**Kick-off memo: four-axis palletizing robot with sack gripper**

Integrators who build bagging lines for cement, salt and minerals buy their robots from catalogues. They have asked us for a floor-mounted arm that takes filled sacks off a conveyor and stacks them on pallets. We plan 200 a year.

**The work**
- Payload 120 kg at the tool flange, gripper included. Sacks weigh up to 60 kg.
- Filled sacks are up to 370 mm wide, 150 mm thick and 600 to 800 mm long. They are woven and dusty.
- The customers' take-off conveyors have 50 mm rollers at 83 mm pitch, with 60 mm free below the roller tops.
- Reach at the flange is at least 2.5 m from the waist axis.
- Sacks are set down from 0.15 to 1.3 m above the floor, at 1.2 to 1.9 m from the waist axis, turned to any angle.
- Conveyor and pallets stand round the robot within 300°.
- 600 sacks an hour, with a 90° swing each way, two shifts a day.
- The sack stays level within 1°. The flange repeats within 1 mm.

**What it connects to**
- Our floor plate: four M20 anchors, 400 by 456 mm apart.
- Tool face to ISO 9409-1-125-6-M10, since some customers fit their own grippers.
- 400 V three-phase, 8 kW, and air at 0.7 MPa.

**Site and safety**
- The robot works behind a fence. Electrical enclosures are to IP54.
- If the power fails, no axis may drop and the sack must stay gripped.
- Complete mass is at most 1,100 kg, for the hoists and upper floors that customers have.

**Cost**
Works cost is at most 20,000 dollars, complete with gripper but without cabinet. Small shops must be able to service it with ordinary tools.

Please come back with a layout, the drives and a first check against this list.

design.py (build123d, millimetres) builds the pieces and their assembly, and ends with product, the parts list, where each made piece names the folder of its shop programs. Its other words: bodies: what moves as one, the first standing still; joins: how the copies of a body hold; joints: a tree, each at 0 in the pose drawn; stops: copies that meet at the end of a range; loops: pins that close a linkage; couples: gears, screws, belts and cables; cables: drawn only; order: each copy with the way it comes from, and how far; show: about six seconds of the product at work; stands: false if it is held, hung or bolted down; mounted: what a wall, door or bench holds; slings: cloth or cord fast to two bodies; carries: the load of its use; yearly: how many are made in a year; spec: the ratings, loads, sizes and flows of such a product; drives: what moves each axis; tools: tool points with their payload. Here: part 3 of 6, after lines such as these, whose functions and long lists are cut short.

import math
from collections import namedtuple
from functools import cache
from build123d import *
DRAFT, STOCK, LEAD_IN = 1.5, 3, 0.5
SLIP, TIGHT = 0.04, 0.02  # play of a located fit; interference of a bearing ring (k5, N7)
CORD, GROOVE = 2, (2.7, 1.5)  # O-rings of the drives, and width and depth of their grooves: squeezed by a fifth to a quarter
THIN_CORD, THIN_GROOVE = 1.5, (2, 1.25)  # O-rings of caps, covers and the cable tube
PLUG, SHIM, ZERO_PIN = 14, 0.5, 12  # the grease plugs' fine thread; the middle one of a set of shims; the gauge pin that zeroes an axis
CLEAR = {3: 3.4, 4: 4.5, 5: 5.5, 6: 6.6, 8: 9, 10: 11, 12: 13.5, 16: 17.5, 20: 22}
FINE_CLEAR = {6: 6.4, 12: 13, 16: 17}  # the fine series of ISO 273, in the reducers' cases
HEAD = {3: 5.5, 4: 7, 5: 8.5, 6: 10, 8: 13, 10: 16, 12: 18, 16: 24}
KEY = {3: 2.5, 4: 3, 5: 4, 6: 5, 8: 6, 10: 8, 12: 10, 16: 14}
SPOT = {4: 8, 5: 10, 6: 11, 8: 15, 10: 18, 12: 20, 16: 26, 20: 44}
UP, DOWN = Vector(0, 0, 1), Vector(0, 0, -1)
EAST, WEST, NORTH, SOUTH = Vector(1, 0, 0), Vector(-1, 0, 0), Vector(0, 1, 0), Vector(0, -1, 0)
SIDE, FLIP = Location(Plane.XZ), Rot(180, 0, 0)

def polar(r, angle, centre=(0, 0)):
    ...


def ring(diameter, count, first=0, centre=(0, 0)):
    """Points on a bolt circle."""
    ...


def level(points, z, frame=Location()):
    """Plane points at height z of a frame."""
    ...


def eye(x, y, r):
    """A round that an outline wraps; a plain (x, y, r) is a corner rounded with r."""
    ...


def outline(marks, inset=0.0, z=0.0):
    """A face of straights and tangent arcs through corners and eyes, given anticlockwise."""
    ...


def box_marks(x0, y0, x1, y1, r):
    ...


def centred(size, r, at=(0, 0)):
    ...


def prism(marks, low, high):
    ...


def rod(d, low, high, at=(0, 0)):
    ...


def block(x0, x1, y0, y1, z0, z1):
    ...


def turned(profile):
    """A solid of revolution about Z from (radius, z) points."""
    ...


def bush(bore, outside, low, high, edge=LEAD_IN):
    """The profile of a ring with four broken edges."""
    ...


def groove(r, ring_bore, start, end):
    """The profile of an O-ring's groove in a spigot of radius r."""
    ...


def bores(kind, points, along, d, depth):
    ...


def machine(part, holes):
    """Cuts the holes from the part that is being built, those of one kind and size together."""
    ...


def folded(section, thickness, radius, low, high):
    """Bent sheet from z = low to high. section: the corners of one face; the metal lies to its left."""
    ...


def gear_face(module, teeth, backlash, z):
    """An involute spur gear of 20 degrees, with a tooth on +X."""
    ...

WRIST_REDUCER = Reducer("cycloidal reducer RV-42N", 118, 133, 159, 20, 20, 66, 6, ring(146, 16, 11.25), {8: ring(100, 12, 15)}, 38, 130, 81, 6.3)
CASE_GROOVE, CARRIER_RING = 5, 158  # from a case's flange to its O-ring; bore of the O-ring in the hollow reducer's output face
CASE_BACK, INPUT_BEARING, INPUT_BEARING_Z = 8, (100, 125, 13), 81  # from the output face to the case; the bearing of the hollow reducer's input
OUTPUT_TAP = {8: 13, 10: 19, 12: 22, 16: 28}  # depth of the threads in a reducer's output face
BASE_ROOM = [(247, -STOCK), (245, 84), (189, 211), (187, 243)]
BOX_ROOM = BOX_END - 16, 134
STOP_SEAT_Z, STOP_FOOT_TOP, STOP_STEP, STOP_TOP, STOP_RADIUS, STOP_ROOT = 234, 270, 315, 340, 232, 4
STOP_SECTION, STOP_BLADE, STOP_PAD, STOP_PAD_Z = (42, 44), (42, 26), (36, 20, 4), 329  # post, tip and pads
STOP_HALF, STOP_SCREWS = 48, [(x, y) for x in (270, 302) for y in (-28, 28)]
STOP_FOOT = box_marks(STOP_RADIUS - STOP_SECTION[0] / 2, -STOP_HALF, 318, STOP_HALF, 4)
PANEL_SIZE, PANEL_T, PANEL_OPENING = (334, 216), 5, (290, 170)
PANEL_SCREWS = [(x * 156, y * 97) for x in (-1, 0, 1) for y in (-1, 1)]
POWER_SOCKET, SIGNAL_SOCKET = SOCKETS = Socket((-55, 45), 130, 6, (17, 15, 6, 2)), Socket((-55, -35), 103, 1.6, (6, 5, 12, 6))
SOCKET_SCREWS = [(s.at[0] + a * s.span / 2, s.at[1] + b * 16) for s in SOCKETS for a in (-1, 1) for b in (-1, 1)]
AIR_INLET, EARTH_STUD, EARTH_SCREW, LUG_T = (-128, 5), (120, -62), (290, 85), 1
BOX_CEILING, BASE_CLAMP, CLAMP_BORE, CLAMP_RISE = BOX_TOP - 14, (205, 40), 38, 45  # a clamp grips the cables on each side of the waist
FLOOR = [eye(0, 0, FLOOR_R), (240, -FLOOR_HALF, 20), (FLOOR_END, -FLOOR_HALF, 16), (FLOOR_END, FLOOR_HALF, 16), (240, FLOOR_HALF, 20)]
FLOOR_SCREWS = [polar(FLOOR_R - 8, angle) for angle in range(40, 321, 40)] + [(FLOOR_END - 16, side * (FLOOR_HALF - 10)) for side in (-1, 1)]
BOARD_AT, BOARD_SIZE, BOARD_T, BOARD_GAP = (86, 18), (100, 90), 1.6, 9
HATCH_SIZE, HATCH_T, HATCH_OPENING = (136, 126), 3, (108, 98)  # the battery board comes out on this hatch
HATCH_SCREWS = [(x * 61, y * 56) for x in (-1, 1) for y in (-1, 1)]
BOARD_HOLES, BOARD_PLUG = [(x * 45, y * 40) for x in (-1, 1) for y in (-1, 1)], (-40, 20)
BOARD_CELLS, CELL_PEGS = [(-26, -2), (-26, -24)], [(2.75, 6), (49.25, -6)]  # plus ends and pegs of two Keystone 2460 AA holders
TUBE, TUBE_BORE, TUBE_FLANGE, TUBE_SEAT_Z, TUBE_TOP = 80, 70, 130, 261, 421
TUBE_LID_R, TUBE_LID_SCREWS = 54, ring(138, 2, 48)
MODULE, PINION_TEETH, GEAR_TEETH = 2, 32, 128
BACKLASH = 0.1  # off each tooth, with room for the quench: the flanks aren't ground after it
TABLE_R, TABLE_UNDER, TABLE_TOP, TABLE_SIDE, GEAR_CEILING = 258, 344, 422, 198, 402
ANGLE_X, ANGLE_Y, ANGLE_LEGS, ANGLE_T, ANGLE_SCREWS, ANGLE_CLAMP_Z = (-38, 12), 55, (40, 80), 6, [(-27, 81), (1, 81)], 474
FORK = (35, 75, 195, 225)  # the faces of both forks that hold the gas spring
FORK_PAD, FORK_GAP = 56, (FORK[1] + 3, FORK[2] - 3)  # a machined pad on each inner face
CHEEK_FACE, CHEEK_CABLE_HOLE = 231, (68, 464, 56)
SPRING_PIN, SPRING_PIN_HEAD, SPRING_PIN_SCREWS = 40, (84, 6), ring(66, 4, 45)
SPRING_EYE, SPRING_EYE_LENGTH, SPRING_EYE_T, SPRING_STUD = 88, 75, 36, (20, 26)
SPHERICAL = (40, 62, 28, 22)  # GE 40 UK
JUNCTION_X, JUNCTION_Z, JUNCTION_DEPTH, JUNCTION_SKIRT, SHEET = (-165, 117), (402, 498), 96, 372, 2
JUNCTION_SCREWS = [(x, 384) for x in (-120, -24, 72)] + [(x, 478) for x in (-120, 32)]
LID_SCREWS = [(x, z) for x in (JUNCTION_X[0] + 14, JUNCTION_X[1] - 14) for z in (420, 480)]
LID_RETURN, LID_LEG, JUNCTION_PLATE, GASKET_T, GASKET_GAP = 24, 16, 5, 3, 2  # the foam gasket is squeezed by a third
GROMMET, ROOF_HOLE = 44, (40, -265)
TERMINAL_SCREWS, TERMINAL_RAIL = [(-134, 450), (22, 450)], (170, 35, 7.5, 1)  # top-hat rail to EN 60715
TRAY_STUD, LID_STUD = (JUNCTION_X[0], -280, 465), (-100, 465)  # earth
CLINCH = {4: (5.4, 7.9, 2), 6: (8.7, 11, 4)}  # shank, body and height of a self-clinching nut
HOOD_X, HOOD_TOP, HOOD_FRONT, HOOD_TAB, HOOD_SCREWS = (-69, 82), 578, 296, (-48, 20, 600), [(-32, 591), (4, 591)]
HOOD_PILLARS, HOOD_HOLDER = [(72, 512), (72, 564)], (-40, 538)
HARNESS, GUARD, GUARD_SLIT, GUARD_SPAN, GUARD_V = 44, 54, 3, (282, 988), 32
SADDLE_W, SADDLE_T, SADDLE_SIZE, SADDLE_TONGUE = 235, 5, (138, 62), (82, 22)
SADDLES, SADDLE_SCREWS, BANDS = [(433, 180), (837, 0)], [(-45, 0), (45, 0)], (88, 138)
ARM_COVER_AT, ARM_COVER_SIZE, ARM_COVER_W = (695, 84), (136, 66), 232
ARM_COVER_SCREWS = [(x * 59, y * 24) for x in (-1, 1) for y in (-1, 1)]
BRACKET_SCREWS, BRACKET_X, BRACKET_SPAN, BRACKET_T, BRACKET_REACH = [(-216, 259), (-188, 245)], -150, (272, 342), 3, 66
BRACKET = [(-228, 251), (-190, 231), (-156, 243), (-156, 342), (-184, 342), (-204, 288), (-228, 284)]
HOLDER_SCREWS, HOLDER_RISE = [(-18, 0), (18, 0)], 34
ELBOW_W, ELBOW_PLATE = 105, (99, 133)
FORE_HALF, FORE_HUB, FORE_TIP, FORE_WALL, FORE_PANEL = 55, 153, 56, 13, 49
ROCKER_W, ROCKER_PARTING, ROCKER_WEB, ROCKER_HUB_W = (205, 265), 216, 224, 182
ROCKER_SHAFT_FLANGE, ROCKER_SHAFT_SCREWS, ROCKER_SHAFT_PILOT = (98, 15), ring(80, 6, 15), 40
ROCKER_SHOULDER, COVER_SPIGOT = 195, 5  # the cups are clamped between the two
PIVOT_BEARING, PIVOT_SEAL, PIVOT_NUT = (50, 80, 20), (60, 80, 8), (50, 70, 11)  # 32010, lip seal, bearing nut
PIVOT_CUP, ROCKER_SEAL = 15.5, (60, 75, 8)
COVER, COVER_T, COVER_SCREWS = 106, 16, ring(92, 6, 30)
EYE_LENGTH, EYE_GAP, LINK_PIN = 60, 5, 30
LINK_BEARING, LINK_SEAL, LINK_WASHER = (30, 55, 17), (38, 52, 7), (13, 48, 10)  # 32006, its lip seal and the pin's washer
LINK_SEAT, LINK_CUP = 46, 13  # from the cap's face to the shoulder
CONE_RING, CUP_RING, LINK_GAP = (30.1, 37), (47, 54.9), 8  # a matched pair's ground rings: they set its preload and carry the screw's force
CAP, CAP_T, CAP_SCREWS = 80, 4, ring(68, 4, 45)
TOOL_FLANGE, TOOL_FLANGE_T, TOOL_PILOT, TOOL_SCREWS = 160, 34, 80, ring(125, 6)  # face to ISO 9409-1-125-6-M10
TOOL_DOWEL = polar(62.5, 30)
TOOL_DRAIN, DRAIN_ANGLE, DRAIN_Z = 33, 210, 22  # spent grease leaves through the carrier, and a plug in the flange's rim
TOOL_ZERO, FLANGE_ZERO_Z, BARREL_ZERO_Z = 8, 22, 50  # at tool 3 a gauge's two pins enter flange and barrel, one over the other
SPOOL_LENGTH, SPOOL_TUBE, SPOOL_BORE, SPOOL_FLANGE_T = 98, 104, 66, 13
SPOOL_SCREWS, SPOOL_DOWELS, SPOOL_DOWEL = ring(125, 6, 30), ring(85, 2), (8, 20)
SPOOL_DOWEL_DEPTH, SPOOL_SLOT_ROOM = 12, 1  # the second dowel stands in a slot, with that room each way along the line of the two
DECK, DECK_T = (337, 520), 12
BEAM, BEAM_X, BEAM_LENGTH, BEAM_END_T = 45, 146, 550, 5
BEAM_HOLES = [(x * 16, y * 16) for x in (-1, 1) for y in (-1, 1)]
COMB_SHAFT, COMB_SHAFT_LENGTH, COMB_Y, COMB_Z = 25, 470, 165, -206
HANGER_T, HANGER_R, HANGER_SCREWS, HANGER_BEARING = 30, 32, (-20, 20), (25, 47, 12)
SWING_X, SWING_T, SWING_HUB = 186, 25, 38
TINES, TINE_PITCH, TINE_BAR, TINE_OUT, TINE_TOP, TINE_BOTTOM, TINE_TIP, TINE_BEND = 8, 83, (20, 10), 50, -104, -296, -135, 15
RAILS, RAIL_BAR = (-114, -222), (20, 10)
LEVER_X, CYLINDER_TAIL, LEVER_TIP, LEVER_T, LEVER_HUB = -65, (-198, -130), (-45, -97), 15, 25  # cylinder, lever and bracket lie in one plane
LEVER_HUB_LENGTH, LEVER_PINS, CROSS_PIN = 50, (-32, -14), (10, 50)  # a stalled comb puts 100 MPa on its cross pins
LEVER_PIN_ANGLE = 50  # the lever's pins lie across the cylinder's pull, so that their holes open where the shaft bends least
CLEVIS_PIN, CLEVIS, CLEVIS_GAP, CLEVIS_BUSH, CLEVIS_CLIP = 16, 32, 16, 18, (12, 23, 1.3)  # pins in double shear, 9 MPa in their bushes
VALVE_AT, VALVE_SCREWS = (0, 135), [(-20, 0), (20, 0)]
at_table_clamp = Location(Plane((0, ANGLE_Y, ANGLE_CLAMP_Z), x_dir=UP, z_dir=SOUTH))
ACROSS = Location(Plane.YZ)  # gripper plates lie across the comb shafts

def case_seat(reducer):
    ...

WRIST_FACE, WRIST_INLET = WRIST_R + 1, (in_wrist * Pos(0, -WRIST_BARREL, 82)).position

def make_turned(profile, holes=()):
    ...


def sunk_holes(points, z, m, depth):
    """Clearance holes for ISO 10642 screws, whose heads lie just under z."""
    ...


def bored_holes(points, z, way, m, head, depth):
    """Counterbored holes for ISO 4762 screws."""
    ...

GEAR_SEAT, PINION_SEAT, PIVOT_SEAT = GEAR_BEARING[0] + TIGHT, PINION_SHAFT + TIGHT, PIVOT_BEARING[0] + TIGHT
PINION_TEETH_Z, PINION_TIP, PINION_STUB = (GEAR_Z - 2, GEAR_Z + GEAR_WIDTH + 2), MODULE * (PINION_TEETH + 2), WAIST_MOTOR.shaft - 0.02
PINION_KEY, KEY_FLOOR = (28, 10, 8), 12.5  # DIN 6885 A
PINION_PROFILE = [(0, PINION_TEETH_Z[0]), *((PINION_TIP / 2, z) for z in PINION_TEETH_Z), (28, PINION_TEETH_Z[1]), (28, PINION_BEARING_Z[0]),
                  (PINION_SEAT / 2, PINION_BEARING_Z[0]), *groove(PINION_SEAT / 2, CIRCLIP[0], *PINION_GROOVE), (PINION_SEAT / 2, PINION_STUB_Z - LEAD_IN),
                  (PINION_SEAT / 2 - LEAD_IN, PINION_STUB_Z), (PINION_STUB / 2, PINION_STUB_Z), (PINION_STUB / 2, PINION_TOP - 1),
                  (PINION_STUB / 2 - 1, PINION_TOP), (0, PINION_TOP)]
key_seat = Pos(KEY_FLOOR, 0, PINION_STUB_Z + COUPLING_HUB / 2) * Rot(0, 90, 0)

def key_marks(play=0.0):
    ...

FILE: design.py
def make_waist_pinion():
    """Runs in two bearings of its own."""
    with BuildPart() as pinion:
        extrude(gear_face(MODULE, PINION_TEETH, BACKLASH, PINION_TEETH_Z[0]), PINION_TEETH_Z[1] - PINION_TEETH_Z[0], dir=UP)
        add(turned([(0, PINION_TEETH_Z[1]), *PINION_PROFILE[3:]]))
        add(key_seat * prism(key_marks(), 0, PINION_KEY[2]), mode=Mode.SUBTRACT)
    return pinion.part


# A link joint has z = 0 under its cap.
LINK_CUPS = LINK_SEAT - 2 * LINK_CUP - LINK_GAP  # from the cap's face to the outer cup
LINK_RINGS, LINK_INNER = LINK_CUPS + LINK_CUP - LINK_BEARING[2], LINK_SEAT - LINK_CUP + LINK_BEARING[2]  # and to the backs of the two cones
LINK_BACK = -2 * EYE_LENGTH - EYE_GAP
LINK_PIN_PROFILE = [(0, LINK_BACK + 1), (LINK_PIN / 2 - 1, LINK_BACK + 1), ((LINK_PIN - SLIP) / 2, LINK_BACK + 3), ((LINK_PIN - SLIP) / 2, -LINK_INNER - 1),
                    (LINK_PIN / 2, -LINK_INNER), (LINK_PIN / 2, -LINK_RINGS),
                    (LINK_SEAL[0] / 2, -LINK_RINGS), (LINK_SEAL[0] / 2, 5 - LINK_RINGS), (LINK_SEAL[0] / 2 - 1, 6 - LINK_RINGS), (0, 6 - LINK_RINGS)]
link_pin_holes = bores("tap", [(0, 0, LINK_BACK + 1)], UP, 12, 30)
# Washer and flange spread the screw's 60 kN to 60 MPa on the eye between them.
LINK_WASHER_PROFILE = [(LINK_WASHER[0] / 2, 0), *bush(*LINK_WASHER[:2], 0, LINK_WASHER[2])[1:5], (LINK_WASHER[0] / 2, LINK_WASHER[2])]
SLEEVE_FLANGE = bush(LINK_PIN + 0.1, LINK_WASHER[1], -EYE_LENGTH - EYE_GAP, -EYE_LENGTH - 1)
SLEEVE_LAND = bush(LINK_PIN + 0.1, LINK_SEAL[0], -EYE_LENGTH - EYE_GAP, -LINK_INNER)
LINK_SLEEVE_PROFILE = [*SLEEVE_FLANGE[:5], (LINK_SEAL[0] / 2, -EYE_LENGTH - 1), *SLEEVE_LAND[3:]]
CAP_SPIGOT, CAP_RING, CAP_GROOVE = LINK_BEARING[1] - 0.1, LINK_BEARING[1] - 2 * THIN_GROOVE[1], (-2 - THIN_GROOVE[0], -2)
CAP_PROFILE = [(0, 0), (22, 0), (22, 0.5 - LINK_RINGS), (25.5, 0.5 - LINK_RINGS), (25.5, -LINK_CUPS), (CAP_SPIGOT / 2 - 0.3, -LINK_CUPS),
               (CAP_SPIGOT / 2, 0.3 - LINK_CUPS), *groove(CAP_SPIGOT / 2, CAP_RING, *CAP_GROOVE), (CAP_SPIGOT / 2, SHIM), (CAP / 2, SHIM),
               (CAP / 2, CAP_T - 0.5), (CAP / 2 - 0.5, CAP_T), (0, CAP_T)]
cap_holes = sunk_holes(CAP_SCREWS, CAP_T, 4, CAP_T + 1) + bores("tap", [(0, 0, CAP_T)], DOWN, 6, CAP_T + 2)


def make_link_pin():
    return make_turned(LINK_PIN_PROFILE, link_pin_holes)


def make_link_sleeve():
    """The seal's land, clamped between bearing and eye."""
    return make_turned(LINK_SLEEVE_PROFILE)


def make_link_washer():
    return make_turned(LINK_WASHER_PROFILE)


def make_link_cap():
    """Its spigot clamps the two cups."""
    return make_turned(CAP_PROFILE, cap_holes)

def nut_end(face):
    """A journal's end for a bearing nut that bears at z = face: relief, thread M50 x 1.5 and chamfer."""
    r = (PIVOT_BEARING[0] - SLIP) / 2
    return [(r, face - 5), (r - 1.25, face - 5), (r - 1.25, face - 2), (r, face - 2), (r, face + 10.5), (r - 1.5, face + 12), (0, face + 12)]


CONE_PROUD = PIVOT_BEARING[2] - PIVOT_CUP
ROCKER_CONE_W, ROCKER_NUT_W, WRIST_NUT_W = ROCKER_SHOULDER - CONE_PROUD, ROCKER_W[1] - COVER_SPIGOT + CONE_PROUD, WRIST_FACE - COVER_SPIGOT
ROCKER_SHAFT_FACE = ELBOW_PLATE[1] + ROCKER_SHAFT_FLANGE[1]
ROCKER_SHAFT_PROFILE = [(0, ELBOW_PLATE[1] - 7), (ROCKER_SHAFT_PILOT / 2 - 1, ELBOW_PLATE[1] - 7), ((ROCKER_SHAFT_PILOT - SLIP) / 2, ELBOW_PLATE[1] - 6),
                        ((ROCKER_SHAFT_PILOT - SLIP) / 2, ELBOW_PLATE[1]),
                        (ROCKER_SHAFT_FLANGE[0] / 2, ELBOW_PLATE[1]), (ROCKER_SHAFT_FLANGE[0] / 2, ROCKER_SHAFT_FACE), (ROCKER_SEAL[0] / 2, ROCKER_SHAFT_FACE),
                        (ROCKER_SEAL[0] / 2, ROCKER_CONE_W - 2), (ROCKER_SEAL[0] / 2 - 1, ROCKER_CONE_W), (PIVOT_SEAT / 2, ROCKER_CONE_W),
                        (PIVOT_SEAT / 2, ROCKER_CONE_W + 21), ((PIVOT_BEARING[0] - SLIP) / 2, ROCKER_CONE_W + 22), *nut_end(ROCKER_NUT_W)]
rocker_shaft_holes = bores("drill", level(ROCKER_SHAFT_SCREWS, ELBOW_PLATE[1]), UP, CLEAR[10], 16)
ROCKER_GAP = ROCKER_CONE_W + PIVOT_BEARING[2], ROCKER_NUT_W - PIVOT_BEARING[2]  # a shim ring beside the inner spacer sets the preload
INNER_SPACER_PROFILE = bush(PIVOT_BEARING[0] + 0.1, 58, ROCKER_GAP[0], ROCKER_GAP[1] - SHIM)
OUTER_SPACER_PROFILE = bush(71, PIVOT_BEARING[1] - 0.1, *ROCKER_GAP)
WRIST_SHAFT_PROFILE = [(0, -WRIST_NUT_W - 8), (29, -WRIST_NUT_W - 8), (30, -WRIST_NUT_W - 7), (30, -WRIST_NUT_W), (PIVOT_SEAT / 2, -WRIST_NUT_W),
                       (PIVOT_SEAT / 2, 19 - WRIST_NUT_W),
                       ((PIVOT_BEARING[0] - SLIP) / 2, 20 - WRIST_NUT_W), *nut_end(WRIST_NUT_W)]
wrist_shaft_holes = bores("drill", level(ring(35, 2), -WRIST_NUT_W - 8), UP, 8, 10)  # a face spanner holds the shaft here while its nut is tightened
WRIST_SLEEVE_PROFILE = bush(PIVOT_BEARING[0] + 0.1, PIVOT_SEAL[0], FORE_TIP, WRIST_NUT_W - PIVOT_BEARING[2])
COVER_PILOT, COVER_RING, COVER_GROOVE = PIVOT_BEARING[1] - 0.1, PIVOT_BEARING[1] - 2 * THIN_GROOVE[1], (-1.5 - THIN_GROOVE[0], -1.5)
COVER_PROFILE = [(0, COVER_T - 3.5), (37.2, COVER_T - 3.5), (37.2, -COVER_SPIGOT), (COVER_PILOT / 2 - 0.5, -COVER_SPIGOT),
                 (COVER_PILOT / 2, 0.5 - COVER_SPIGOT), *groove(COVER_PILOT / 2, COVER_RING, *COVER_GROOVE), (COVER_PILOT / 2, SHIM), (COVER / 2, SHIM),
                 (COVER / 2, COVER_T - 1), (COVER / 2 - 1, COVER_T), (0, COVER_T)]
cover_holes = bored_holes(COVER_SCREWS, COVER_T, DOWN, 5, 6, COVER_T)


def make_rocker_shaft():
    return make_turned(ROCKER_SHAFT_PROFILE, rocker_shaft_holes)


def make_inner_spacer():
    return make_turned(INNER_SPACER_PROFILE)


def make_outer_spacer():
    return make_turned(OUTER_SPACER_PROFILE)


def make_wrist_shaft():
    return make_turned(WRIST_SHAFT_PROFILE, wrist_shaft_holes)


def make_wrist_sleeve():
    return make_turned(WRIST_SLEEVE_PROFILE)


def make_pivot_cover():
    """Its spigot bears on a cup: at the wrist the shim under it sets the preload."""
    return make_turned(COVER_PROFILE, cover_holes)


SPRING_PIN_LENGTH = FORK[3] - FORK[0]
SPRING_PIN_PROFILE = [(0, -SPRING_PIN_LENGTH), (SPRING_PIN / 2 - 1, -SPRING_PIN_LENGTH), ((SPRING_PIN - SLIP) / 2, 2 - SPRING_PIN_LENGTH),
                      ((SPRING_PIN - SLIP) / 2, 0), (SPRING_PIN_HEAD[0] / 2, 0),
                      (SPRING_PIN_HEAD[0] / 2, SPRING_PIN_HEAD[1] - 1), (SPRING_PIN_HEAD[0] / 2 - 1, SPRING_PIN_HEAD[1]), (0, SPRING_PIN_HEAD[1])]
spring_pin_holes = sunk_holes(SPRING_PIN_SCREWS, SPRING_PIN_HEAD[1], 6, 7) + bores("tap", [(0, 0, -SPRING_PIN_LENGTH)], UP, 16, 24)
SPRING_SPACER_PROFILE = bush(SPRING_PIN + 0.1, 48, SPHERICAL[2] / 2, (FORK_GAP[1] - FORK_GAP[0]) / 2 - 0.5)


def make_spring_pin():
    return make_turned(SPRING_PIN_PROFILE, spring_pin_holes)


def make_spring_spacer():
    return make_turned(SPRING_SPACER_PROFILE)


TOOL_FLANGE_PROFILE = [(0, 8), (TOOL_PILOT / 2, 8), (TOOL_PILOT / 2, LEAD_IN), (TOOL_PILOT / 2 + LEAD_IN, 0), (TOOL_FLANGE / 2 - 1, 0), (TOOL_FLANGE / 2, 1),
                       (TOOL_FLANGE / 2, TOOL_FLANGE_T + 6),
                       (TOOL_FLANGE / 2 - 1, TOOL_FLANGE_T + 7), (WRIST_REDUCER.output / 2 + LEAD_IN, TOOL_FLANGE_T + 7),
                       (WRIST_REDUCER.output / 2, TOOL_FLANGE_T + 6.5),
                       (WRIST_REDUCER.output / 2, TOOL_FLANGE_T), (0, TOOL_FLANGE_T)]
TOOL_HEAD_Z = 14
tool_flange_holes = (bored_holes(WRIST_REDUCER.output_points[8], 0, UP, 8, TOOL_HEAD_Z, TOOL_FLANGE_T) + bores("tap", level(TOOL_SCREWS, 0), UP, 10, 19)
                     + bores("ream", level([TOOL_DOWEL], 0), UP, 10, 14))
tool_zero_holes = bores("ream", [(0, TOOL_FLANGE / 2, FLANGE_ZERO_Z)], SOUTH, TOOL_ZERO, 10)
tool_outlet = Plane((*polar(TOOL_FLANGE / 2, DRAIN_ANGLE), DRAIN_Z), z_dir=polar(1, DRAIN_ANGLE))
tool_drain_holes = (bores("drill", level([polar(TOOL_DRAIN, DRAIN_ANGLE)], TOOL_FLANGE_T), DOWN, 10, TOOL_FLANGE_T - DRAIN_Z + 5)
                    + bores("drill", [tool_outlet.origin], -tool_outlet.z_dir, 8, TOOL_FLANGE / 2 - TOOL_DRAIN)
                    + bores("tap", [tool_outlet.origin], -tool_outlet.z_dir, PLUG, 11))


def make_tool_flange():
    return make_turned(TOOL_FLANGE_PROFILE, tool_flange_holes + tool_zero_holes + tool_drain_holes)


SPOOL_PROFILE = [(SPOOL_BORE / 2, -SPOOL_LENGTH), (TOOL_FLANGE / 2, -SPOOL_LENGTH), (TOOL_FLANGE / 2, SPOOL_FLANGE_T - SPOOL_LENGTH),
                 (SPOOL_TUBE / 2, SPOOL_FLANGE_T - SPOOL_LENGTH),
                 (SPOOL_TUBE / 2, -SPOOL_FLANGE_T), (TOOL_FLANGE / 2, -SPOOL_FLANGE_T), (TOOL_FLANGE / 2, 0), ((TOOL_PILOT - SLIP) / 2, 0),
                 ((TOOL_PILOT - SLIP) / 2, 5), (TOOL_PILOT / 2 - 1, 6), (SPOOL_BORE / 2, 6)]
spool_top_holes = (bores("drill", level(TOOL_SCREWS + SPOOL_SCREWS[1:], 0), DOWN, CLEAR[10], SPOOL_FLANGE_T + 1)
                   + bores("ream", level([TOOL_DOWEL], 0), DOWN, 10, SPOOL_FLANGE_T + 2))
spool_under_holes = (bores("drill", level(SPOOL_SCREWS, -SPOOL_LENGTH), UP, CLEAR[10], SPOOL_FLANGE_T + 1)
                     + bores("drill", level(TOOL_SCREWS, -SPOOL_LENGTH), UP, SPOT[10], SPOOL_FLANGE_T + 1)
                     + bores("ream", level(SPOOL_DOWELS[:1], -SPOOL_LENGTH), UP, SPOOL_DOWEL[0], SPOOL_DOWEL_DEPTH))
# The round hole locates the spool on the deck, and the slot's flanks (H7) clock it.
SPOOL_SLOT = [eye(*end, SPOOL_DOWEL[0] / 2) for end in ring(2 * SPOOL_SLOT_ROOM, 2, centre=SPOOL_DOWELS[1])]


def make_spool():
    """Opposite each screw the other flange has a hole for a straight driver; the dowel's hole serves as one."""
    with BuildPart() as spool:
        add(make_turned(SPOOL_PROFILE, spool_top_holes + spool_under_holes))
        extrude(outline(SPOOL_SLOT, z=-SPOOL_LENGTH), SPOOL_DOWEL_DEPTH, dir=UP, mode=Mode.SUBTRACT)
    return spool.part


COLLAR_PROFILE = bush(COMB_SHAFT + 0.1, 31, BEAM_X + HANGER_T / 2, SWING_X - SWING_T / 2)


def make_comb_collar():
    return make_turned(COLLAR_PROFILE)


# ================================================================ milled, cut and sawn pieces
def make_plate(marks, low, high, holes):
    with BuildPart() as plate:
        extrude(outline(marks, 0, low), high - low, dir=UP)
        machine(plate, holes)
    return plate.part


SPRING_EYE_OUTLINE = [eye(0, 0, SPRING_EYE / 2), (SPRING_EYE_LENGTH, -24, 3), (SPRING_EYE_LENGTH, 24, 3)]
spring_eye_holes = (bores("seat", [(0, 0, SPRING_EYE_T / 2)], DOWN, SPHERICAL[1] - 2 * TIGHT, (SPRING_EYE_T + SPHERICAL[3]) / 2)
                    + bores("flat", [(0, 0, -SPHERICAL[3] / 2)], DOWN, 57, (SPRING_EYE_T - SPHERICAL[3]) / 2 + 0.5)
                    + bores("tap", [(SPRING_EYE_LENGTH, 0, 0)], WEST, SPRING_STUD[0], SPRING_STUD[1] + 4))


def make_spring_eye():
    return make_plate(SPRING_EYE_OUTLINE, -SPRING_EYE_T / 2, SPRING_EYE_T / 2, spring_eye_holes)


STOP_POST, STOP_TIP = (centred(section, 3, (STOP_RADIUS, 0)) for section in (STOP_SECTION, STOP_BLADE))
stop_holes = bores("drill", level(STOP_SCREWS, STOP_FOOT_TOP), DOWN, CLEAR[16], STOP_FOOT_TOP - STOP_SEAT_Z + 1)


def rooted(below, above, low, root, high):
    """One block on another, with a fillet at its root."""
    with BuildPart() as step:
        extrude(outline(below, -2 * STOP_ROOT, low), root - low, dir=UP)
        extrude(outline(above, 0, root), high - root, dir=UP)
        fillet(step.faces().filter_by(Plane.XY).sort_by(Axis.Z)[1].inner_wires()[0].edges(), STOP_ROOT)
        add(prism(below, low, high), mode=Mode.INTERSECT)
    return step.part


def make_waist_stop():
    """Holds the waist drive's peak torque, 34 kN at its pads. A fast overrun bends the ductile post, which is then renewed.

    It yields at 7.2 kN m and takes 5.6 kJ before the lug can pass; the loaded arm brings 5.2 at full reach and speed, with its motor.
    """
    steps = [rooted(STOP_FOOT, STOP_POST, STOP_SEAT_Z, STOP_FOOT_TOP, STOP_STEP), rooted(STOP_POST, STOP_TIP, STOP_FOOT_TOP, STOP_STEP, STOP_TOP)]
    with BuildPart() as stop:
        add(steps)
        machine(stop, stop_holes)
    return stop.part


angle_holes = bores("drill", level(ANGLE_SCREWS, TABLE_TOP + ANGLE_T), DOWN, CLEAR[6], ANGLE_T + 1) + bores("tap", level(HOLDER_SCREWS, 0, at_table_clamp),
                                                                                                            NORTH, 6, ANGLE_T + 2)


def make_clamp_angle():
    """Carries the cable clamp over the waist's tube."""
    foot, upright = ANGLE_LEGS
    with BuildPart() as angle:
        with BuildSketch(Plane.YZ.offset(ANGLE_X[0])), Locations((ANGLE_Y, TABLE_TOP)):
            Polygon((0, 0), (foot, 0), (foot, ANGLE_T), (ANGLE_T, ANGLE_T), (ANGLE_T, upright), (0, upright), align=None)
        extrude(amount=ANGLE_X[1] - ANGLE_X[0])
        machine(angle, angle_holes)
    return angle.part


DECK_Z = -SPOOL_LENGTH - DECK_T  # the deck's underside
HANGER_TOP = DECK_Z - BEAM - COMB_Z
HANGER_OUTLINE = [eye(0, 0, HANGER_R), (HANGER_R, HANGER_TOP, 2), (-HANGER_R, HANGER_TOP, 2)]
hanger_holes = (bores("seat", [(0, 0, HANGER_T / 2)], DOWN, HANGER_BEARING[1] - TIGHT, HANGER_BEARING[2])
                + bores("flat", [(0, 0, HANGER_T / 2 - HANGER_BEARING[2])], DOWN, 42, HANGER_T - HANGER_BEARING[2] + 0.5)
                + bores("tap", [(x, HANGER_TOP, 0) for x in HANGER_SCREWS], SOUTH, 8, 17))


def make_hanger():
    return make_plate(HANGER_OUTLINE, -HANGER_T / 2, HANGER_T / 2, hanger_holes)


LEG_IN = TINE_OUT + RAIL_BAR[1]
SWING_OUTLINE = [(LEG_IN, -246, 3), (LEG_IN + 22, -246, 10), (LEG_IN + 22, -32, 50), eye(0, 0, SWING_HUB), (LEG_IN, -62, 30)]
swing_holes = (bores("ream", [(0, 0, SWING_T / 2)], DOWN, COMB_SHAFT, SWING_T + 1) + bores("ream", [(-SWING_HUB, 0, 0)], EAST, CROSS_PIN[0], SWING_HUB + 28)
               + bores("drill", [(LEG_IN + 22, z, 0) for z in RAILS], WEST, CLEAR[6], 23))


def make_swing_arm():
    return make_plate(SWING_OUTLINE, -SWING_T / 2, SWING_T / 2, swing_holes)


LEVER_OUTLINE, LEVER_BACK = [eye(0, 0, LEVER_HUB), eye(*LEVER_TIP, 17)], LEVER_T / 2 - LEVER_HUB_LENGTH
lever_seats = bores("seat", [(0, 0, LEVER_T / 2)], DOWN, COMB_SHAFT, LEVER_HUB_LENGTH + 0.5) + bores("seat", [(*LEVER_TIP, LEVER_T / 2)], DOWN, CLEVIS_BUSH, LEVER_T + 1)
lever_pin_holes = bores("ream", [(*polar(LEVER_HUB, LEVER_PIN_ANGLE), z) for z in LEVER_PINS], polar(-1, LEVER_PIN_ANGLE), CROSS_PIN[0], 2 * LEVER_HUB + 1)


def make_comb_lever():
    with BuildPart() as lever:
        extrude(outline(LEVER_OUTLINE, 0, -LEVER_T / 2), LEVER_T, dir=UP)
        add(rod(2 * LEVER_HUB, LEVER_BACK, -LEVER_T / 2))
        machine(lever, lever_seats + lever_pin_holes)
    return lever.part


TAIL_TOP, TAIL_SCREWS = DECK_Z - CYLINDER_TAIL[1], (-16, 16)
TAIL_OUTLINE = [eye(-8, -52, 9), (23, -8, 20), (23, TAIL_TOP, 2), (-23, TAIL_TOP, 2), (-23, -8, 20)]
tail_holes = bores("ream", [(0, 0, LEVER_T / 2)], DOWN, CLEVIS_BUSH, LEVER_T + 1) + bores("tap", [(x, TAIL_TOP, 0) for x in TAIL_SCREWS], SOUTH, 6, 15)


def make_cylinder_bracket():
    return make_plate(TAIL_OUTLINE, -LEVER_T / 2, LEVER_T / 2, tail_holes)


CROSS_PINS = [(-SWING_X, 0), *((LEVER_X + z, LEVER_PIN_ANGLE) for z in LEVER_PINS), (SWING_X, 0)]  # along the shaft, and round it
comb_shaft_holes = [hole for z, a in CROSS_PINS for hole in bores("ream", [(*polar(COMB_SHAFT / 2, a), z)], polar(-1, a), CROSS_PIN[0], COMB_SHAFT + 1)]
COMB_SHAFT_PROFILE = [(0, -COMB_SHAFT_LENGTH / 2), (COMB_SHAFT / 2 - 1, -COMB_SHAFT_LENGTH / 2), (COMB_SHAFT / 2 - 0.01, 1 - COMB_SHAFT_LENGTH / 2),
                      (COMB_SHAFT / 2 - 0.01, COMB_SHAFT_LENGTH / 2 - 1), (COMB_SHAFT / 2 - 1, COMB_SHAFT_LENGTH / 2), (0, COMB_SHAFT_LENGTH / 2)]


def make_comb_shaft():
    return make_turned(COMB_SHAFT_PROFILE, comb_shaft_holes)


TINE_PLACES = [TINE_PITCH * (k - (TINES - 1) / 2) for k in range(TINES)]
tine_holes = bores("tap", [(TINE_OUT, z, 0) for z in RAILS], WEST, 6, TINE_BAR[1] + 2)


def make_tine():
    with BuildPart() as tine:
        add(folded([(TINE_TIP, TINE_BOTTOM), (TINE_OUT, TINE_BOTTOM), (TINE_OUT, TINE_TOP)], TINE_BAR[1], TINE_BEND - TINE_BAR[1] / 2, -TINE_BAR[0] / 2,
                   TINE_BAR[0] / 2))
        machine(tine, tine_holes)
    return tine.part


RAIL_LENGTH = TINE_PITCH * (TINES - 1) + TINE_BAR[0]
rail_holes = (bores("drill", [(RAIL_BAR[1], 0, z) for z in TINE_PLACES], WEST, CLEAR[6], RAIL_BAR[1] + 1)
              + bores("tap", [(RAIL_BAR[1], 0, z) for z in (-SWING_X, SWING_X)], WEST, 6, RAIL_BAR[1] + 2))


def make_rail():
    with BuildPart() as rail:
        Box(RAIL_BAR[1], RAIL_BAR[0], RAIL_LENGTH, align=(Align.MIN, Align.CENTER, Align.CENTER))
        machine(rail, rail_holes)
    return rail.part


def beam_section():
    """A 45 x 45 profile with a T-slot of 10 in each side."""
    h = BEAM / 2
    side = [(h, -h + 1.5), (h, -5), (h - 4, -5), (h - 4, -10), (h - 7, -10), (h - 12.5, -4.5), (h - 12.5, 4.5), (h - 7, 10), (h - 4, 10), (h - 4, 5), (h, 5),
            (h, h - 1.5)]
    return [p for k in range(4) for p in [((x, y), (-y, x), (-x, -y), (y, -x))[k] for x, y in side]]


BEAM_SCREWS = [side * COMB_Y + x for side in (-1, 1) for x in HANGER_SCREWS]
beam_holes = (bores("drill", [(0, BEAM / 2, z) for z in BEAM_SCREWS], SOUTH, CLEAR[8], BEAM + 1)
              + [h for end in (-1, 1) for h in bores("tap", level(BEAM_HOLES, end * BEAM_LENGTH / 2), UP * -end, 5, 14)])


def make_beam():
    with BuildPart() as beam:
        with BuildSketch():
            Polygon(*beam_section(), align=None)
        extrude(amount=BEAM_LENGTH / 2, both=True)
        machine(beam, beam_holes)
    return beam.part


def make_flat(marks, thickness, openings, holes=()):
    """A laser-cut plate on z = 0. openings: outlines that the laser cuts; holes: what is drilled after."""
    with BuildPart() as plate:
        with BuildSketch():
            add(outline(marks))
            add([outline(m) for m in openings], mode=Mode.SUBTRACT)
        extrude(amount=thickness)
        machine(plate, holes)
    return plate.part


def rounds(points, d):
    return [[eye(*p, d / 2)] for p in points]


BEAM_END = centred((BEAM, BEAM), 3), BEAM_END_T, rounds(BEAM_HOLES, CLEAR[5])
DECK_HANGER_SCREWS = [(x * BEAM_X, y) for x in (-1, 1) for y in BEAM_SCREWS]
DECK_TAIL_SCREWS = [(side * LEVER_X, side * (CYLINDER_TAIL[0] + y)) for side in (-1, 1) for y in TAIL_SCREWS]
DECK_PLATE = (centred(DECK, 12), DECK_T,
              [centred((100, 36), 16, (0, 181)), centred((100, 100), 16, (0, -149)), *rounds([(0, 0)], SPOOL_BORE), *rounds(TOOL_SCREWS, SPOT[10]),
               *rounds(DECK_HANGER_SCREWS, CLEAR[8])],
              bores("tap", level(SPOOL_SCREWS, DECK_T), DOWN, 10, DECK_T + 3) + bores("drill", level(DECK_TAIL_SCREWS, DECK_T), DOWN, CLEAR[6], DECK_T + 1)
              + bores("tap", level(VALVE_SCREWS, DECK_T, Pos(*VALVE_AT)), DOWN, 4, DECK_T + 2)
              + bores("ream", level(SPOOL_DOWELS, DECK_T), DOWN, SPOOL_DOWEL[0], DECK_T + 2))
CONNECTOR_PLATE = (centred(PANEL_SIZE, 6), PANEL_T,
                   [*(centred((s.span - 18, 35), 2, s.at) for s in SOCKETS), centred(HATCH_OPENING, 4, BOARD_AT), *rounds(PANEL_SCREWS, CLEAR[6]),
                    *rounds([AIR_INLET], 12.5)],
                   bores("tap", level(SOCKET_SCREWS, PANEL_T) + level(HATCH_SCREWS, PANEL_T, Pos(*BOARD_AT)), DOWN, 4, PANEL_T + 2)
                   + bores("drill", level([EARTH_STUD], PANEL_T), DOWN, 5, PANEL_T + 1))
BATTERY_HATCH = centred(HATCH_SIZE, 6), HATCH_T, rounds(HATCH_SCREWS, CLEAR[4]), bores("drill", level(BOARD_HOLES, HATCH_T), DOWN, 4.2, HATCH_T + 1)
BASE_FLOOR = FLOOR, HATCH_T, rounds(FLOOR_SCREWS, CLEAR[5])
# A round with an ear at each screw.
TUBE_LID_OUTLINE = [mark for x, y in TUBE_LID_SCREWS for angle in [math.degrees(math.atan2(y, x))]
                    for mark in ((*polar(TUBE_LID_R + 1, angle - 14), 4), eye(x, y, 7), (*polar(TUBE_LID_R + 1, angle + 14), 4), eye(0, 0, TUBE_LID_R))]
BUNDLE_AT = 0, ANGLE_Y - CLAMP_RISE
TUBE_LID = TUBE_LID_OUTLINE, JUNCTION_PLATE, rounds([BUNDLE_AT], GROMMET) + rounds(TUBE_LID_SCREWS, CLEAR[5])
# The base is shut to IP54 by four foam gaskets. Each is drawn free, 1 into its cover
PANEL_GASKET = centred(PANEL_SIZE, 6), GASKET_T, [centred([size + 10 for size in PANEL_OPENING], 6), *rounds(PANEL_SCREWS, CLEAR[6])]
HATCH_GASKET = centred(HATCH_SIZE, 6), GASKET_T, [centred(HATCH_OPENING, 4), *rounds(HATCH_SCREWS, CLEAR[4])]
SOLE_OPENING = [eye(0, 0, BASE_ROOM[0][0]), (212, -BOX_ROOM[1], 10), (BOX_ROOM[0], -BOX_ROOM[1], 16), (*BOX_ROOM, 16), (212, BOX_ROOM[1], 10)]
FLOOR_GASKET = FLOOR, GASKET_T, [SOLE_OPENING, *rounds(FLOOR_SCREWS, CLEAR[5])]
TUBE_GASKET = TUBE_LID_OUTLINE, GASKET_T, rounds([(0, 0)], TUBE + 8) + rounds(TUBE_LID_SCREWS, CLEAR[5])
ARM_COVER = centred(ARM_COVER_SIZE, 3), SHEET, rounds(ARM_COVER_SCREWS, CLEAR[4])
saddle_x, saddle_y, tongue_x, tongue_y = SADDLE_SIZE[0] / 2, SADDLE_SIZE[1] / 2, SADDLE_SIZE[0] / 2 + SADDLE_TONGUE[0], SADDLE_TONGUE[1] / 2
SADDLE = ([(-saddle_x, -saddle_y, 3), (saddle_x, -saddle_y, 3), (saddle_x, -tongue_y, 3), (tongue_x, -tongue_y, 3), (tongue_x, tongue_y, 3),
           (saddle_x, tongue_y, 3), (saddle_x, saddle_y, 3), (-saddle_x, saddle_y, 3)],
          SADDLE_T, [], sunk_holes(SADDLE_SCREWS, SADDLE_T, 5, SADDLE_T + 1))
BOARD = centred(BOARD_SIZE, 3), BOARD_T, rounds(BOARD_HOLES, 3.2) + rounds([(x + a, y + b) for x, y in BOARD_CELLS for a, b in CELL_PEGS], 2.6)

# Shims come in sets from 0.3 to 0.8 thick. Each joint is measured once, and takes the one that it needs
CAP_SHIM = [eye(0, 0, CAP / 2)], SHIM, rounds([(0, 0)], LINK_BEARING[1] + 0.5) + rounds(CAP_SCREWS, CLEAR[4])
COVER_SHIM = [eye(0, 0, COVER / 2)], SHIM, rounds([(0, 0)], PIVOT_BEARING[1] + 0.5) + rounds(COVER_SCREWS, CLEAR[5])


def make_cap_shim():
    return make_flat(*CAP_SHIM)


def make_cover_shim():
    return make_flat(*COVER_SHIM)


def make_beam_end():
    return make_flat(*BEAM_END)


def make_deck():
    return make_flat(*DECK_PLATE)


def make_connector_plate():
    return make_flat(*CONNECTOR_PLATE)


def make_battery_hatch():
    """Four screws free it, and it comes out on its lead with the cells."""
    return make_flat(*BATTERY_HATCH)


def make_base_floor():
    """Carries the waist's cable loop."""
    return make_flat(*BASE_FLOOR)


def make_tube_lid():
    """Turns with the turntable over the mouth of the cable tube."""
    return make_flat(*TUBE_LID)


def make_panel_gasket():
    return make_flat(*PANEL_GASKET)


def make_hatch_gasket():
    return make_flat(*HATCH_GASKET)


def make_floor_gasket():
    return make_flat(*FLOOR_GASKET)


def make_tube_gasket():
    return make_flat(*TUBE_GASKET)


def make_arm_cover():
    return make_flat(*ARM_COVER)


def make_saddle():
    return make_flat(*SADDLE)


def make_battery_board():
    """Keeps the encoders' turn counts while the mains is off."""
    return make_flat(*BOARD)


def make_harness_guard():
    """Slit along its length, so that its bands close it on the harness."""
    with BuildPart() as guard:
        add(rod(GUARD, *GUARD_SPAN))
        add([rod(HARNESS, *GUARD_SPAN), block(0, GUARD, -GUARD_SLIT / 2, GUARD_SLIT / 2, *GUARD_SPAN)], mode=Mode.SUBTRACT)
    return guard.part


# ================================================================ bent sheet
# The junction box is shut to IP54: a tray with its roof and floor welded in all round, a gasket under the lid, and grommets that fit each cable.
TRAY_FRONT, TRAY_SKIRT_X = CHEEK_FACE + JUNCTION_DEPTH, (JUNCTION_X[0] + 10, JUNCTION_X[1] - 10)
TRAY_Z, TRAY_OPENING = (JUNCTION_Z[0] + SHEET + 1, JUNCTION_Z[1] - SHEET - 1), (JUNCTION_X[0] + LID_RETURN, JUNCTION_X[1] - LID_RETURN)
tray_holes = (bores("drill", level(LID_SCREWS, TRAY_FRONT, SIDE), NORTH, CLINCH[4][0], SHEET + 1)
              + bores("drill", level(TERMINAL_SCREWS, CHEEK_FACE, SIDE), SOUTH, CLEAR[4], SHEET + 1)
              + bores("drill", [TRAY_STUD], EAST, 5, SHEET + 1))


def make_junction_tray():
    x0, x1 = JUNCTION_X
    with BuildPart() as tray:
        add(folded([(x1 - LID_RETURN, -TRAY_FRONT), (x1, -TRAY_FRONT), (x1, -CHEEK_FACE), (x0, -CHEEK_FACE), (x0, -TRAY_FRONT),
                    (x0 + LID_RETURN, -TRAY_FRONT)], SHEET, SHEET, *TRAY_Z))
        add(block(*TRAY_SKIRT_X, -CHEEK_FACE - SHEET, -CHEEK_FACE, JUNCTION_SKIRT, TRAY_Z[0]))
        machine(tray, tray_holes + bores("flat", level(JUNCTION_SCREWS, CHEEK_FACE, SIDE), SOUTH, CLEAR[6], SHEET)
                + bores("flat", level([CHEEK_CABLE_HOLE], CHEEK_FACE, SIDE), SOUTH, GROMMET, SHEET))
    return tray.part


tray_left, tray_right, tray_back, tray_lip = JUNCTION_X[0] + SHEET, JUNCTION_X[1] - SHEET, -CHEEK_FACE - SHEET, SHEET - TRAY_FRONT
TRAY_PLAN = [(tray_right, tray_back, SHEET), (tray_left, tray_back, SHEET), (tray_left, tray_lip, SHEET), (TRAY_OPENING[0], tray_lip, 0),
             (TRAY_OPENING[0], -TRAY_FRONT, 0), (TRAY_OPENING[1], -TRAY_FRONT, 0), (TRAY_OPENING[1], tray_lip, 0), (tray_right, tray_lip, SHEET)]
JUNCTION_ROOF, JUNCTION_FLOOR = (TRAY_PLAN, JUNCTION_PLATE, rounds([ROOF_HOLE], GROMMET)), (TRAY_PLAN, JUNCTION_PLATE, [])
LID_GASKET = (box_marks(JUNCTION_X[0] + 2 * SHEET, TRAY_Z[0] + 1, JUNCTION_X[1] - 2 * SHEET, TRAY_Z[1] - 1, 2), GASKET_T,
              [box_marks(TRAY_OPENING[0], TRAY_Z[0] + 7, TRAY_OPENING[1], TRAY_Z[1] - 7, 3), *rounds(LID_SCREWS, CLEAR[4])])


def make_junction_roof():
    return make_flat(*JUNCTION_ROOF)


def make_junction_floor():
    return make_flat(*JUNCTION_FLOOR)

def make_lid_gasket():
    """Drawn free, 1 into the lid."""
    return make_flat(*LID_GASKET)


LID_FRONT = TRAY_FRONT + GASKET_GAP + SHEET
LID_BACK = LID_FRONT - LID_LEG
lid_holes = bores("drill", level([LID_STUD], LID_FRONT, SIDE), NORTH, 5, SHEET + 1)


def make_junction_lid():
    z0, z1 = JUNCTION_Z
    with BuildPart() as lid:
        add(ACROSS * folded([(-LID_BACK, z1), (-LID_FRONT, z1), (-LID_FRONT, z0), (-LID_BACK, z0)], SHEET, SHEET, *JUNCTION_X))
        machine(lid, lid_holes + bores("flat", level(LID_SCREWS, LID_FRONT, SIDE), NORTH, CLEAR[4], SHEET))
    return lid.part


HOOD_BOTTOM = JUNCTION_Z[1] + 2


def make_harness_hood():
    with BuildPart() as hood:
        add(ACROSS * folded([(-HOOD_FRONT, HOOD_BOTTOM), (-HOOD_FRONT, HOOD_TOP), (-CHEEK_FACE, HOOD_TOP), (-CHEEK_FACE, HOOD_TAB[2] + 2)], SHEET, SHEET,
                            *HOOD_X))
        for x0, x1 in ((HOOD_X[0], HOOD_TAB[0]), (HOOD_TAB[1], HOOD_X[1])):
            add(block(x0, x1, -CHEEK_FACE - 2 * SHEET - 1, -CHEEK_FACE, HOOD_TOP - 1, HOOD_TAB[2] + 3), mode=Mode.SUBTRACT)
        machine(hood, bores("flat", level(HOOD_SCREWS, CHEEK_FACE, SIDE) + level(HOOD_PILLARS, HOOD_FRONT, SIDE), SOUTH, CLEAR[5], SHEET))
    return hood.part


bracket_holder = Location(Plane((BRACKET_X, sum(BRACKET_SPAN) / 2, ROCKER_W[1] - 34), x_dir=DOWN, z_dir=EAST))
bracket_holes = bores("drill", level(HOLDER_SCREWS, 0, bracket_holder), WEST, CLINCH[6][0], BRACKET_T + 1)


def make_rocker_bracket():
    face, bend = ROCKER_W[1] + BRACKET_T, BRACKET_X - 2 * BRACKET_T
    with BuildPart() as bracket:
        with BuildSketch(Plane.XY.offset(ROCKER_W[1])):
            Polygon(*BRACKET, align=None)
            with Locations(BRACKET_SCREWS):
                Circle(CLEAR[6] / 2, mode=Mode.SUBTRACT)
        extrude(amount=BRACKET_T)
        add(SIDE * folded([(BRACKET_X, ROCKER_W[1] - BRACKET_REACH), (BRACKET_X, face), (bend - 1, face)], BRACKET_T, BRACKET_T, -BRACKET_SPAN[1],
                          -BRACKET_SPAN[0]))
        machine(bracket, bracket_holes)
    return bracket.part


# ================================================================ bought parts
def make_screw(m, length):
    """ISO 4762."""
    with BuildPart() as screw:
        add(turned([(0, -length), (m / 2 - 0.6, -length), (m / 2, 0.6 - length), (m / 2, 0), (HEAD[m] / 2, 0), (HEAD[m] / 2, 0.9 * m), (0.44 * HEAD[m], m),
                    (0, m)]))
        with BuildSketch(Plane.XY.offset(m)):
            RegularPolygon(KEY[m] / 2, 6, major_radius=False)
        extrude(amount=-0.55 * m, mode=Mode.SUBTRACT)
    return screw.part


def make_sunk_screw(m, length):
    """ISO 10642."""
    with BuildPart() as screw:
        add(turned([(0, -length), (m / 2 - 0.6, -length), (m / 2, 0.6 - length), (m / 2, -0.62 * m), (1.12 * m, 0), (0, 0)]))
        with BuildSketch():
            RegularPolygon(KEY[m - 1] / 2, 6, major_radius=False)
        extrude(amount=-0.44 * m, mode=Mode.SUBTRACT)
    return screw.part


def make_set_screw(m, length):
    """ISO 4026."""
    with BuildPart() as screw:
        add(turned([(0, -length), (m / 2 - 0.6, -length), (m / 2, 0.6 - length), (m / 2, 0), (0, 0)]))
        with BuildSketch():
            RegularPolygon(m / 4, 6, major_radius=False)
        extrude(amount=-m / 2, mode=Mode.SUBTRACT)
    return screw.part


def make_nut(m, flats, height):
    with BuildPart() as nut:
        with BuildSketch():
            RegularPolygon(flats / 2, 6, major_radius=False)
            Circle(m / 2, mode=Mode.SUBTRACT)
        extrude(amount=height)
    return nut.part


def make_clinch_nut(m):
    shank, body, height = CLINCH[m]
    return make_turned([(m / 2, -0.9), (shank / 2, -0.9), (shank / 2, 0), (body / 2, 0), (body / 2, height), (m / 2, height)])


def make_earth_stud():
    """Self-clinching, M5 x 12, flush with the sheet's outside."""
    return make_turned([(0, 0), (2.5, 0), (2.5, 11.4), (1.9, 12), (0, 12)])


LUG_END = 18, 0, 3


def make_earth_lug():
    """A toothed ring terminal, whose wire leaves toward +x."""
    with BuildPart() as lug:
        add(prism([eye(0, 0, 5), eye(12, 0, 2.5)], 0, LUG_T))
        add(Pos(0, 0, LUG_END[2]) * ACROSS * rod(5.6, 9, LUG_END[0]))
        add(rod(5.3, 0, LUG_T), mode=Mode.SUBTRACT)
    return lug.part


def make_o_ring(bore, cord):
    with BuildPart() as o_ring:
        Torus((bore + cord) / 2, cord / 2)
    return o_ring.part


def make_grease_plug():
    """DIN 906: it seals and jams in the tapped hole, flush with its mouth. Its taper of 1 in 16 isn't drawn"""
    with BuildPart() as plug:
        add(turned([(0, -8), (PLUG / 2 - 0.8, -8), (PLUG / 2, -7.2), (PLUG / 2, 0), (0, 0)]))
        with BuildSketch():
            RegularPolygon(3.5, 6, major_radius=False)
        extrude(amount=-4, mode=Mode.SUBTRACT)
    return plug.part


PILLAR_LENGTH = HOOD_FRONT - CHEEK_FACE
pillar_taps = bores("tap", [(0, 0, PILLAR_LENGTH)], DOWN, 5, 10)


def make_pillar():
    with BuildPart() as pillar:
        with BuildSketch():
            RegularPolygon(4, 6, major_radius=False)
        extrude(amount=PILLAR_LENGTH)
        add(rod(5, -8, 0))
        machine(pillar, pillar_taps)
    return pillar.part


def make_nipple():
    with BuildPart() as nipple:
        add(turned([(0, -4), (3, -4), (3, 3), (2.2, 4), (2.2, 6), (3.2, 7.5), (2, 10), (0, 10)]))
        with BuildSketch():
            RegularPolygon(3.5, 6, major_radius=False)
        extrude(amount=3)
    return nipple.part


def make_dowel(d, length):
    return make_turned([(0, 0), (0.4 * d, 0), (d / 2, 0.1 * d), (d / 2, length - 0.1 * d), (0.4 * d, length), (0, length)])


def make_ring(bore, outside, height):
    return make_turned([(bore / 2, 0), (outside / 2, 0), (outside / 2, height), (bore / 2, height)])


def make_cone(bore, outside, width):
    """A tapered roller bearing's inner ring with its rollers; its back face is z = 0."""
    a, s = bore / 2, (outside - bore) / 2
    return make_turned([(a + 0.5, 0), (a + 0.35 * s, 0), (a + 0.35 * s, 1.5), (a + 0.78 * s, 1.5), (a + 0.6 * s, width - 1.5), (a + 0.3 * s, width - 1.5),
                        (a + 0.3 * s, width), (a + 0.5, width), (a, width - 0.5), (a, 0.5)])


def make_cup(bore, outside, width, cup):
    """Its outer ring, which is narrower than the cone and ends flush with it at z = width."""
    a, s, front = bore / 2, (outside - bore) / 2, width - cup
    race = [(a + (0.78 - 0.18 * (z - 1.5) / (width - 3)) * s + 0.03, z) for z in (width, front)]
    return make_turned([(a + s - 0.3, front), (a + s, front + 0.3), (a + s, width - 0.3), (a + s - 0.3, width), *race])


def make_ball_ring(bore, outside, width, inner):
    """A ball bearing's inner ring with its balls, or its outer ring with the raceway."""
    land, track = (bore / 2 + share * (outside - bore) / 2 + (0 if inner else 0.03) for share in (0.32, 0.7))
    seat, corner = (bore / 2, 0.4) if inner else (outside / 2, -0.4)
    race = [(land, 0), (land, 0.25 * width), (track, 0.4 * width), (track, 0.6 * width), (land, 0.75 * width), (land, width)]
    return make_turned([*race, (seat + corner, width), (seat, width - 0.4), (seat, 0.4), (seat + corner, 0)])


def make_seal(bore, outside, width):
    """A rotary lip seal to DIN 3760, drawn free: its lip is 0.3 into the shaft, and its rubber case 0.1 into the bore."""
    a, b = bore / 2, outside / 2 + 0.1
    return make_turned([(a + 1, 0), (b, 0), (b, width), (b - 1.5, width), (b - 1.5, 1.5), (a + 2.5, 1.5), (a + 2.5, width - 1), (a + 1, width - 1),
                        (a - 0.3, width - 2.5), (a + 1, width - 4)])


def make_locknut():
    with BuildPart() as nut:
        add(turned([(25, 0), (30, 0), (35, 2), (35, PIVOT_NUT[2]), (25, PIVOT_NUT[2])]))
        with PolarLocations(PIVOT_NUT[1] / 2, 4):
            Box(5, 6, 30, mode=Mode.SUBTRACT)
    return nut.part


def make_spherical(inner):
    bore, outside, inner_width, outer_width = SPHERICAL
    with BuildPart() as race:
        if inner:
            Sphere(26.5)
            Box(60, 60, inner_width, mode=Mode.INTERSECT)
            Cylinder(bore / 2, inner_width, mode=Mode.SUBTRACT)
        else:
            Cylinder(outside / 2, outer_width)
            Sphere(26.55, mode=Mode.SUBTRACT)
    return race.part


def main_bearing_places(reducer):
    """Height, inner radius and z of a reducer's two angular-contact bearings."""
    height = round(reducer.length / 8)
    return height, reducer.output / 2 - round(reducer.output / 22), (round(reducer.length / 4.4), reducer.length - height - 14)


def reducer_taps(reducer):
    return [h for m, points in reducer.output_points.items() for h in bores("tap", level(points, 0), UP, m, OUTPUT_TAP[m])]


def case_ring(reducer):
    return reducer.case - 2 * GROOVE[1]


def make_reducer_case(reducer):
    r, inside, seat, end = (reducer.case - SLIP) / 2, reducer.output / 2 + 3, case_seat(reducer), reducer.length - 2
    pilot = min(seat + 16, end - 1)
    profile = [(inside, CASE_BACK), (r, CASE_BACK), (r, reducer.flange_z), (reducer.flange / 2, reducer.flange_z), (reducer.flange / 2, seat), (r, seat),
               *groove(r, case_ring(reducer), seat + CASE_GROOVE, seat + CASE_GROOVE + GROOVE[0]), (r, pilot - 1), (r - 4, pilot), (r - 4, end), (inside, end)]
    return make_turned(profile, bores("flat", level(reducer.case_points, reducer.flange_z), UP, FINE_CLEAR[reducer.case_m], reducer.flange_t))
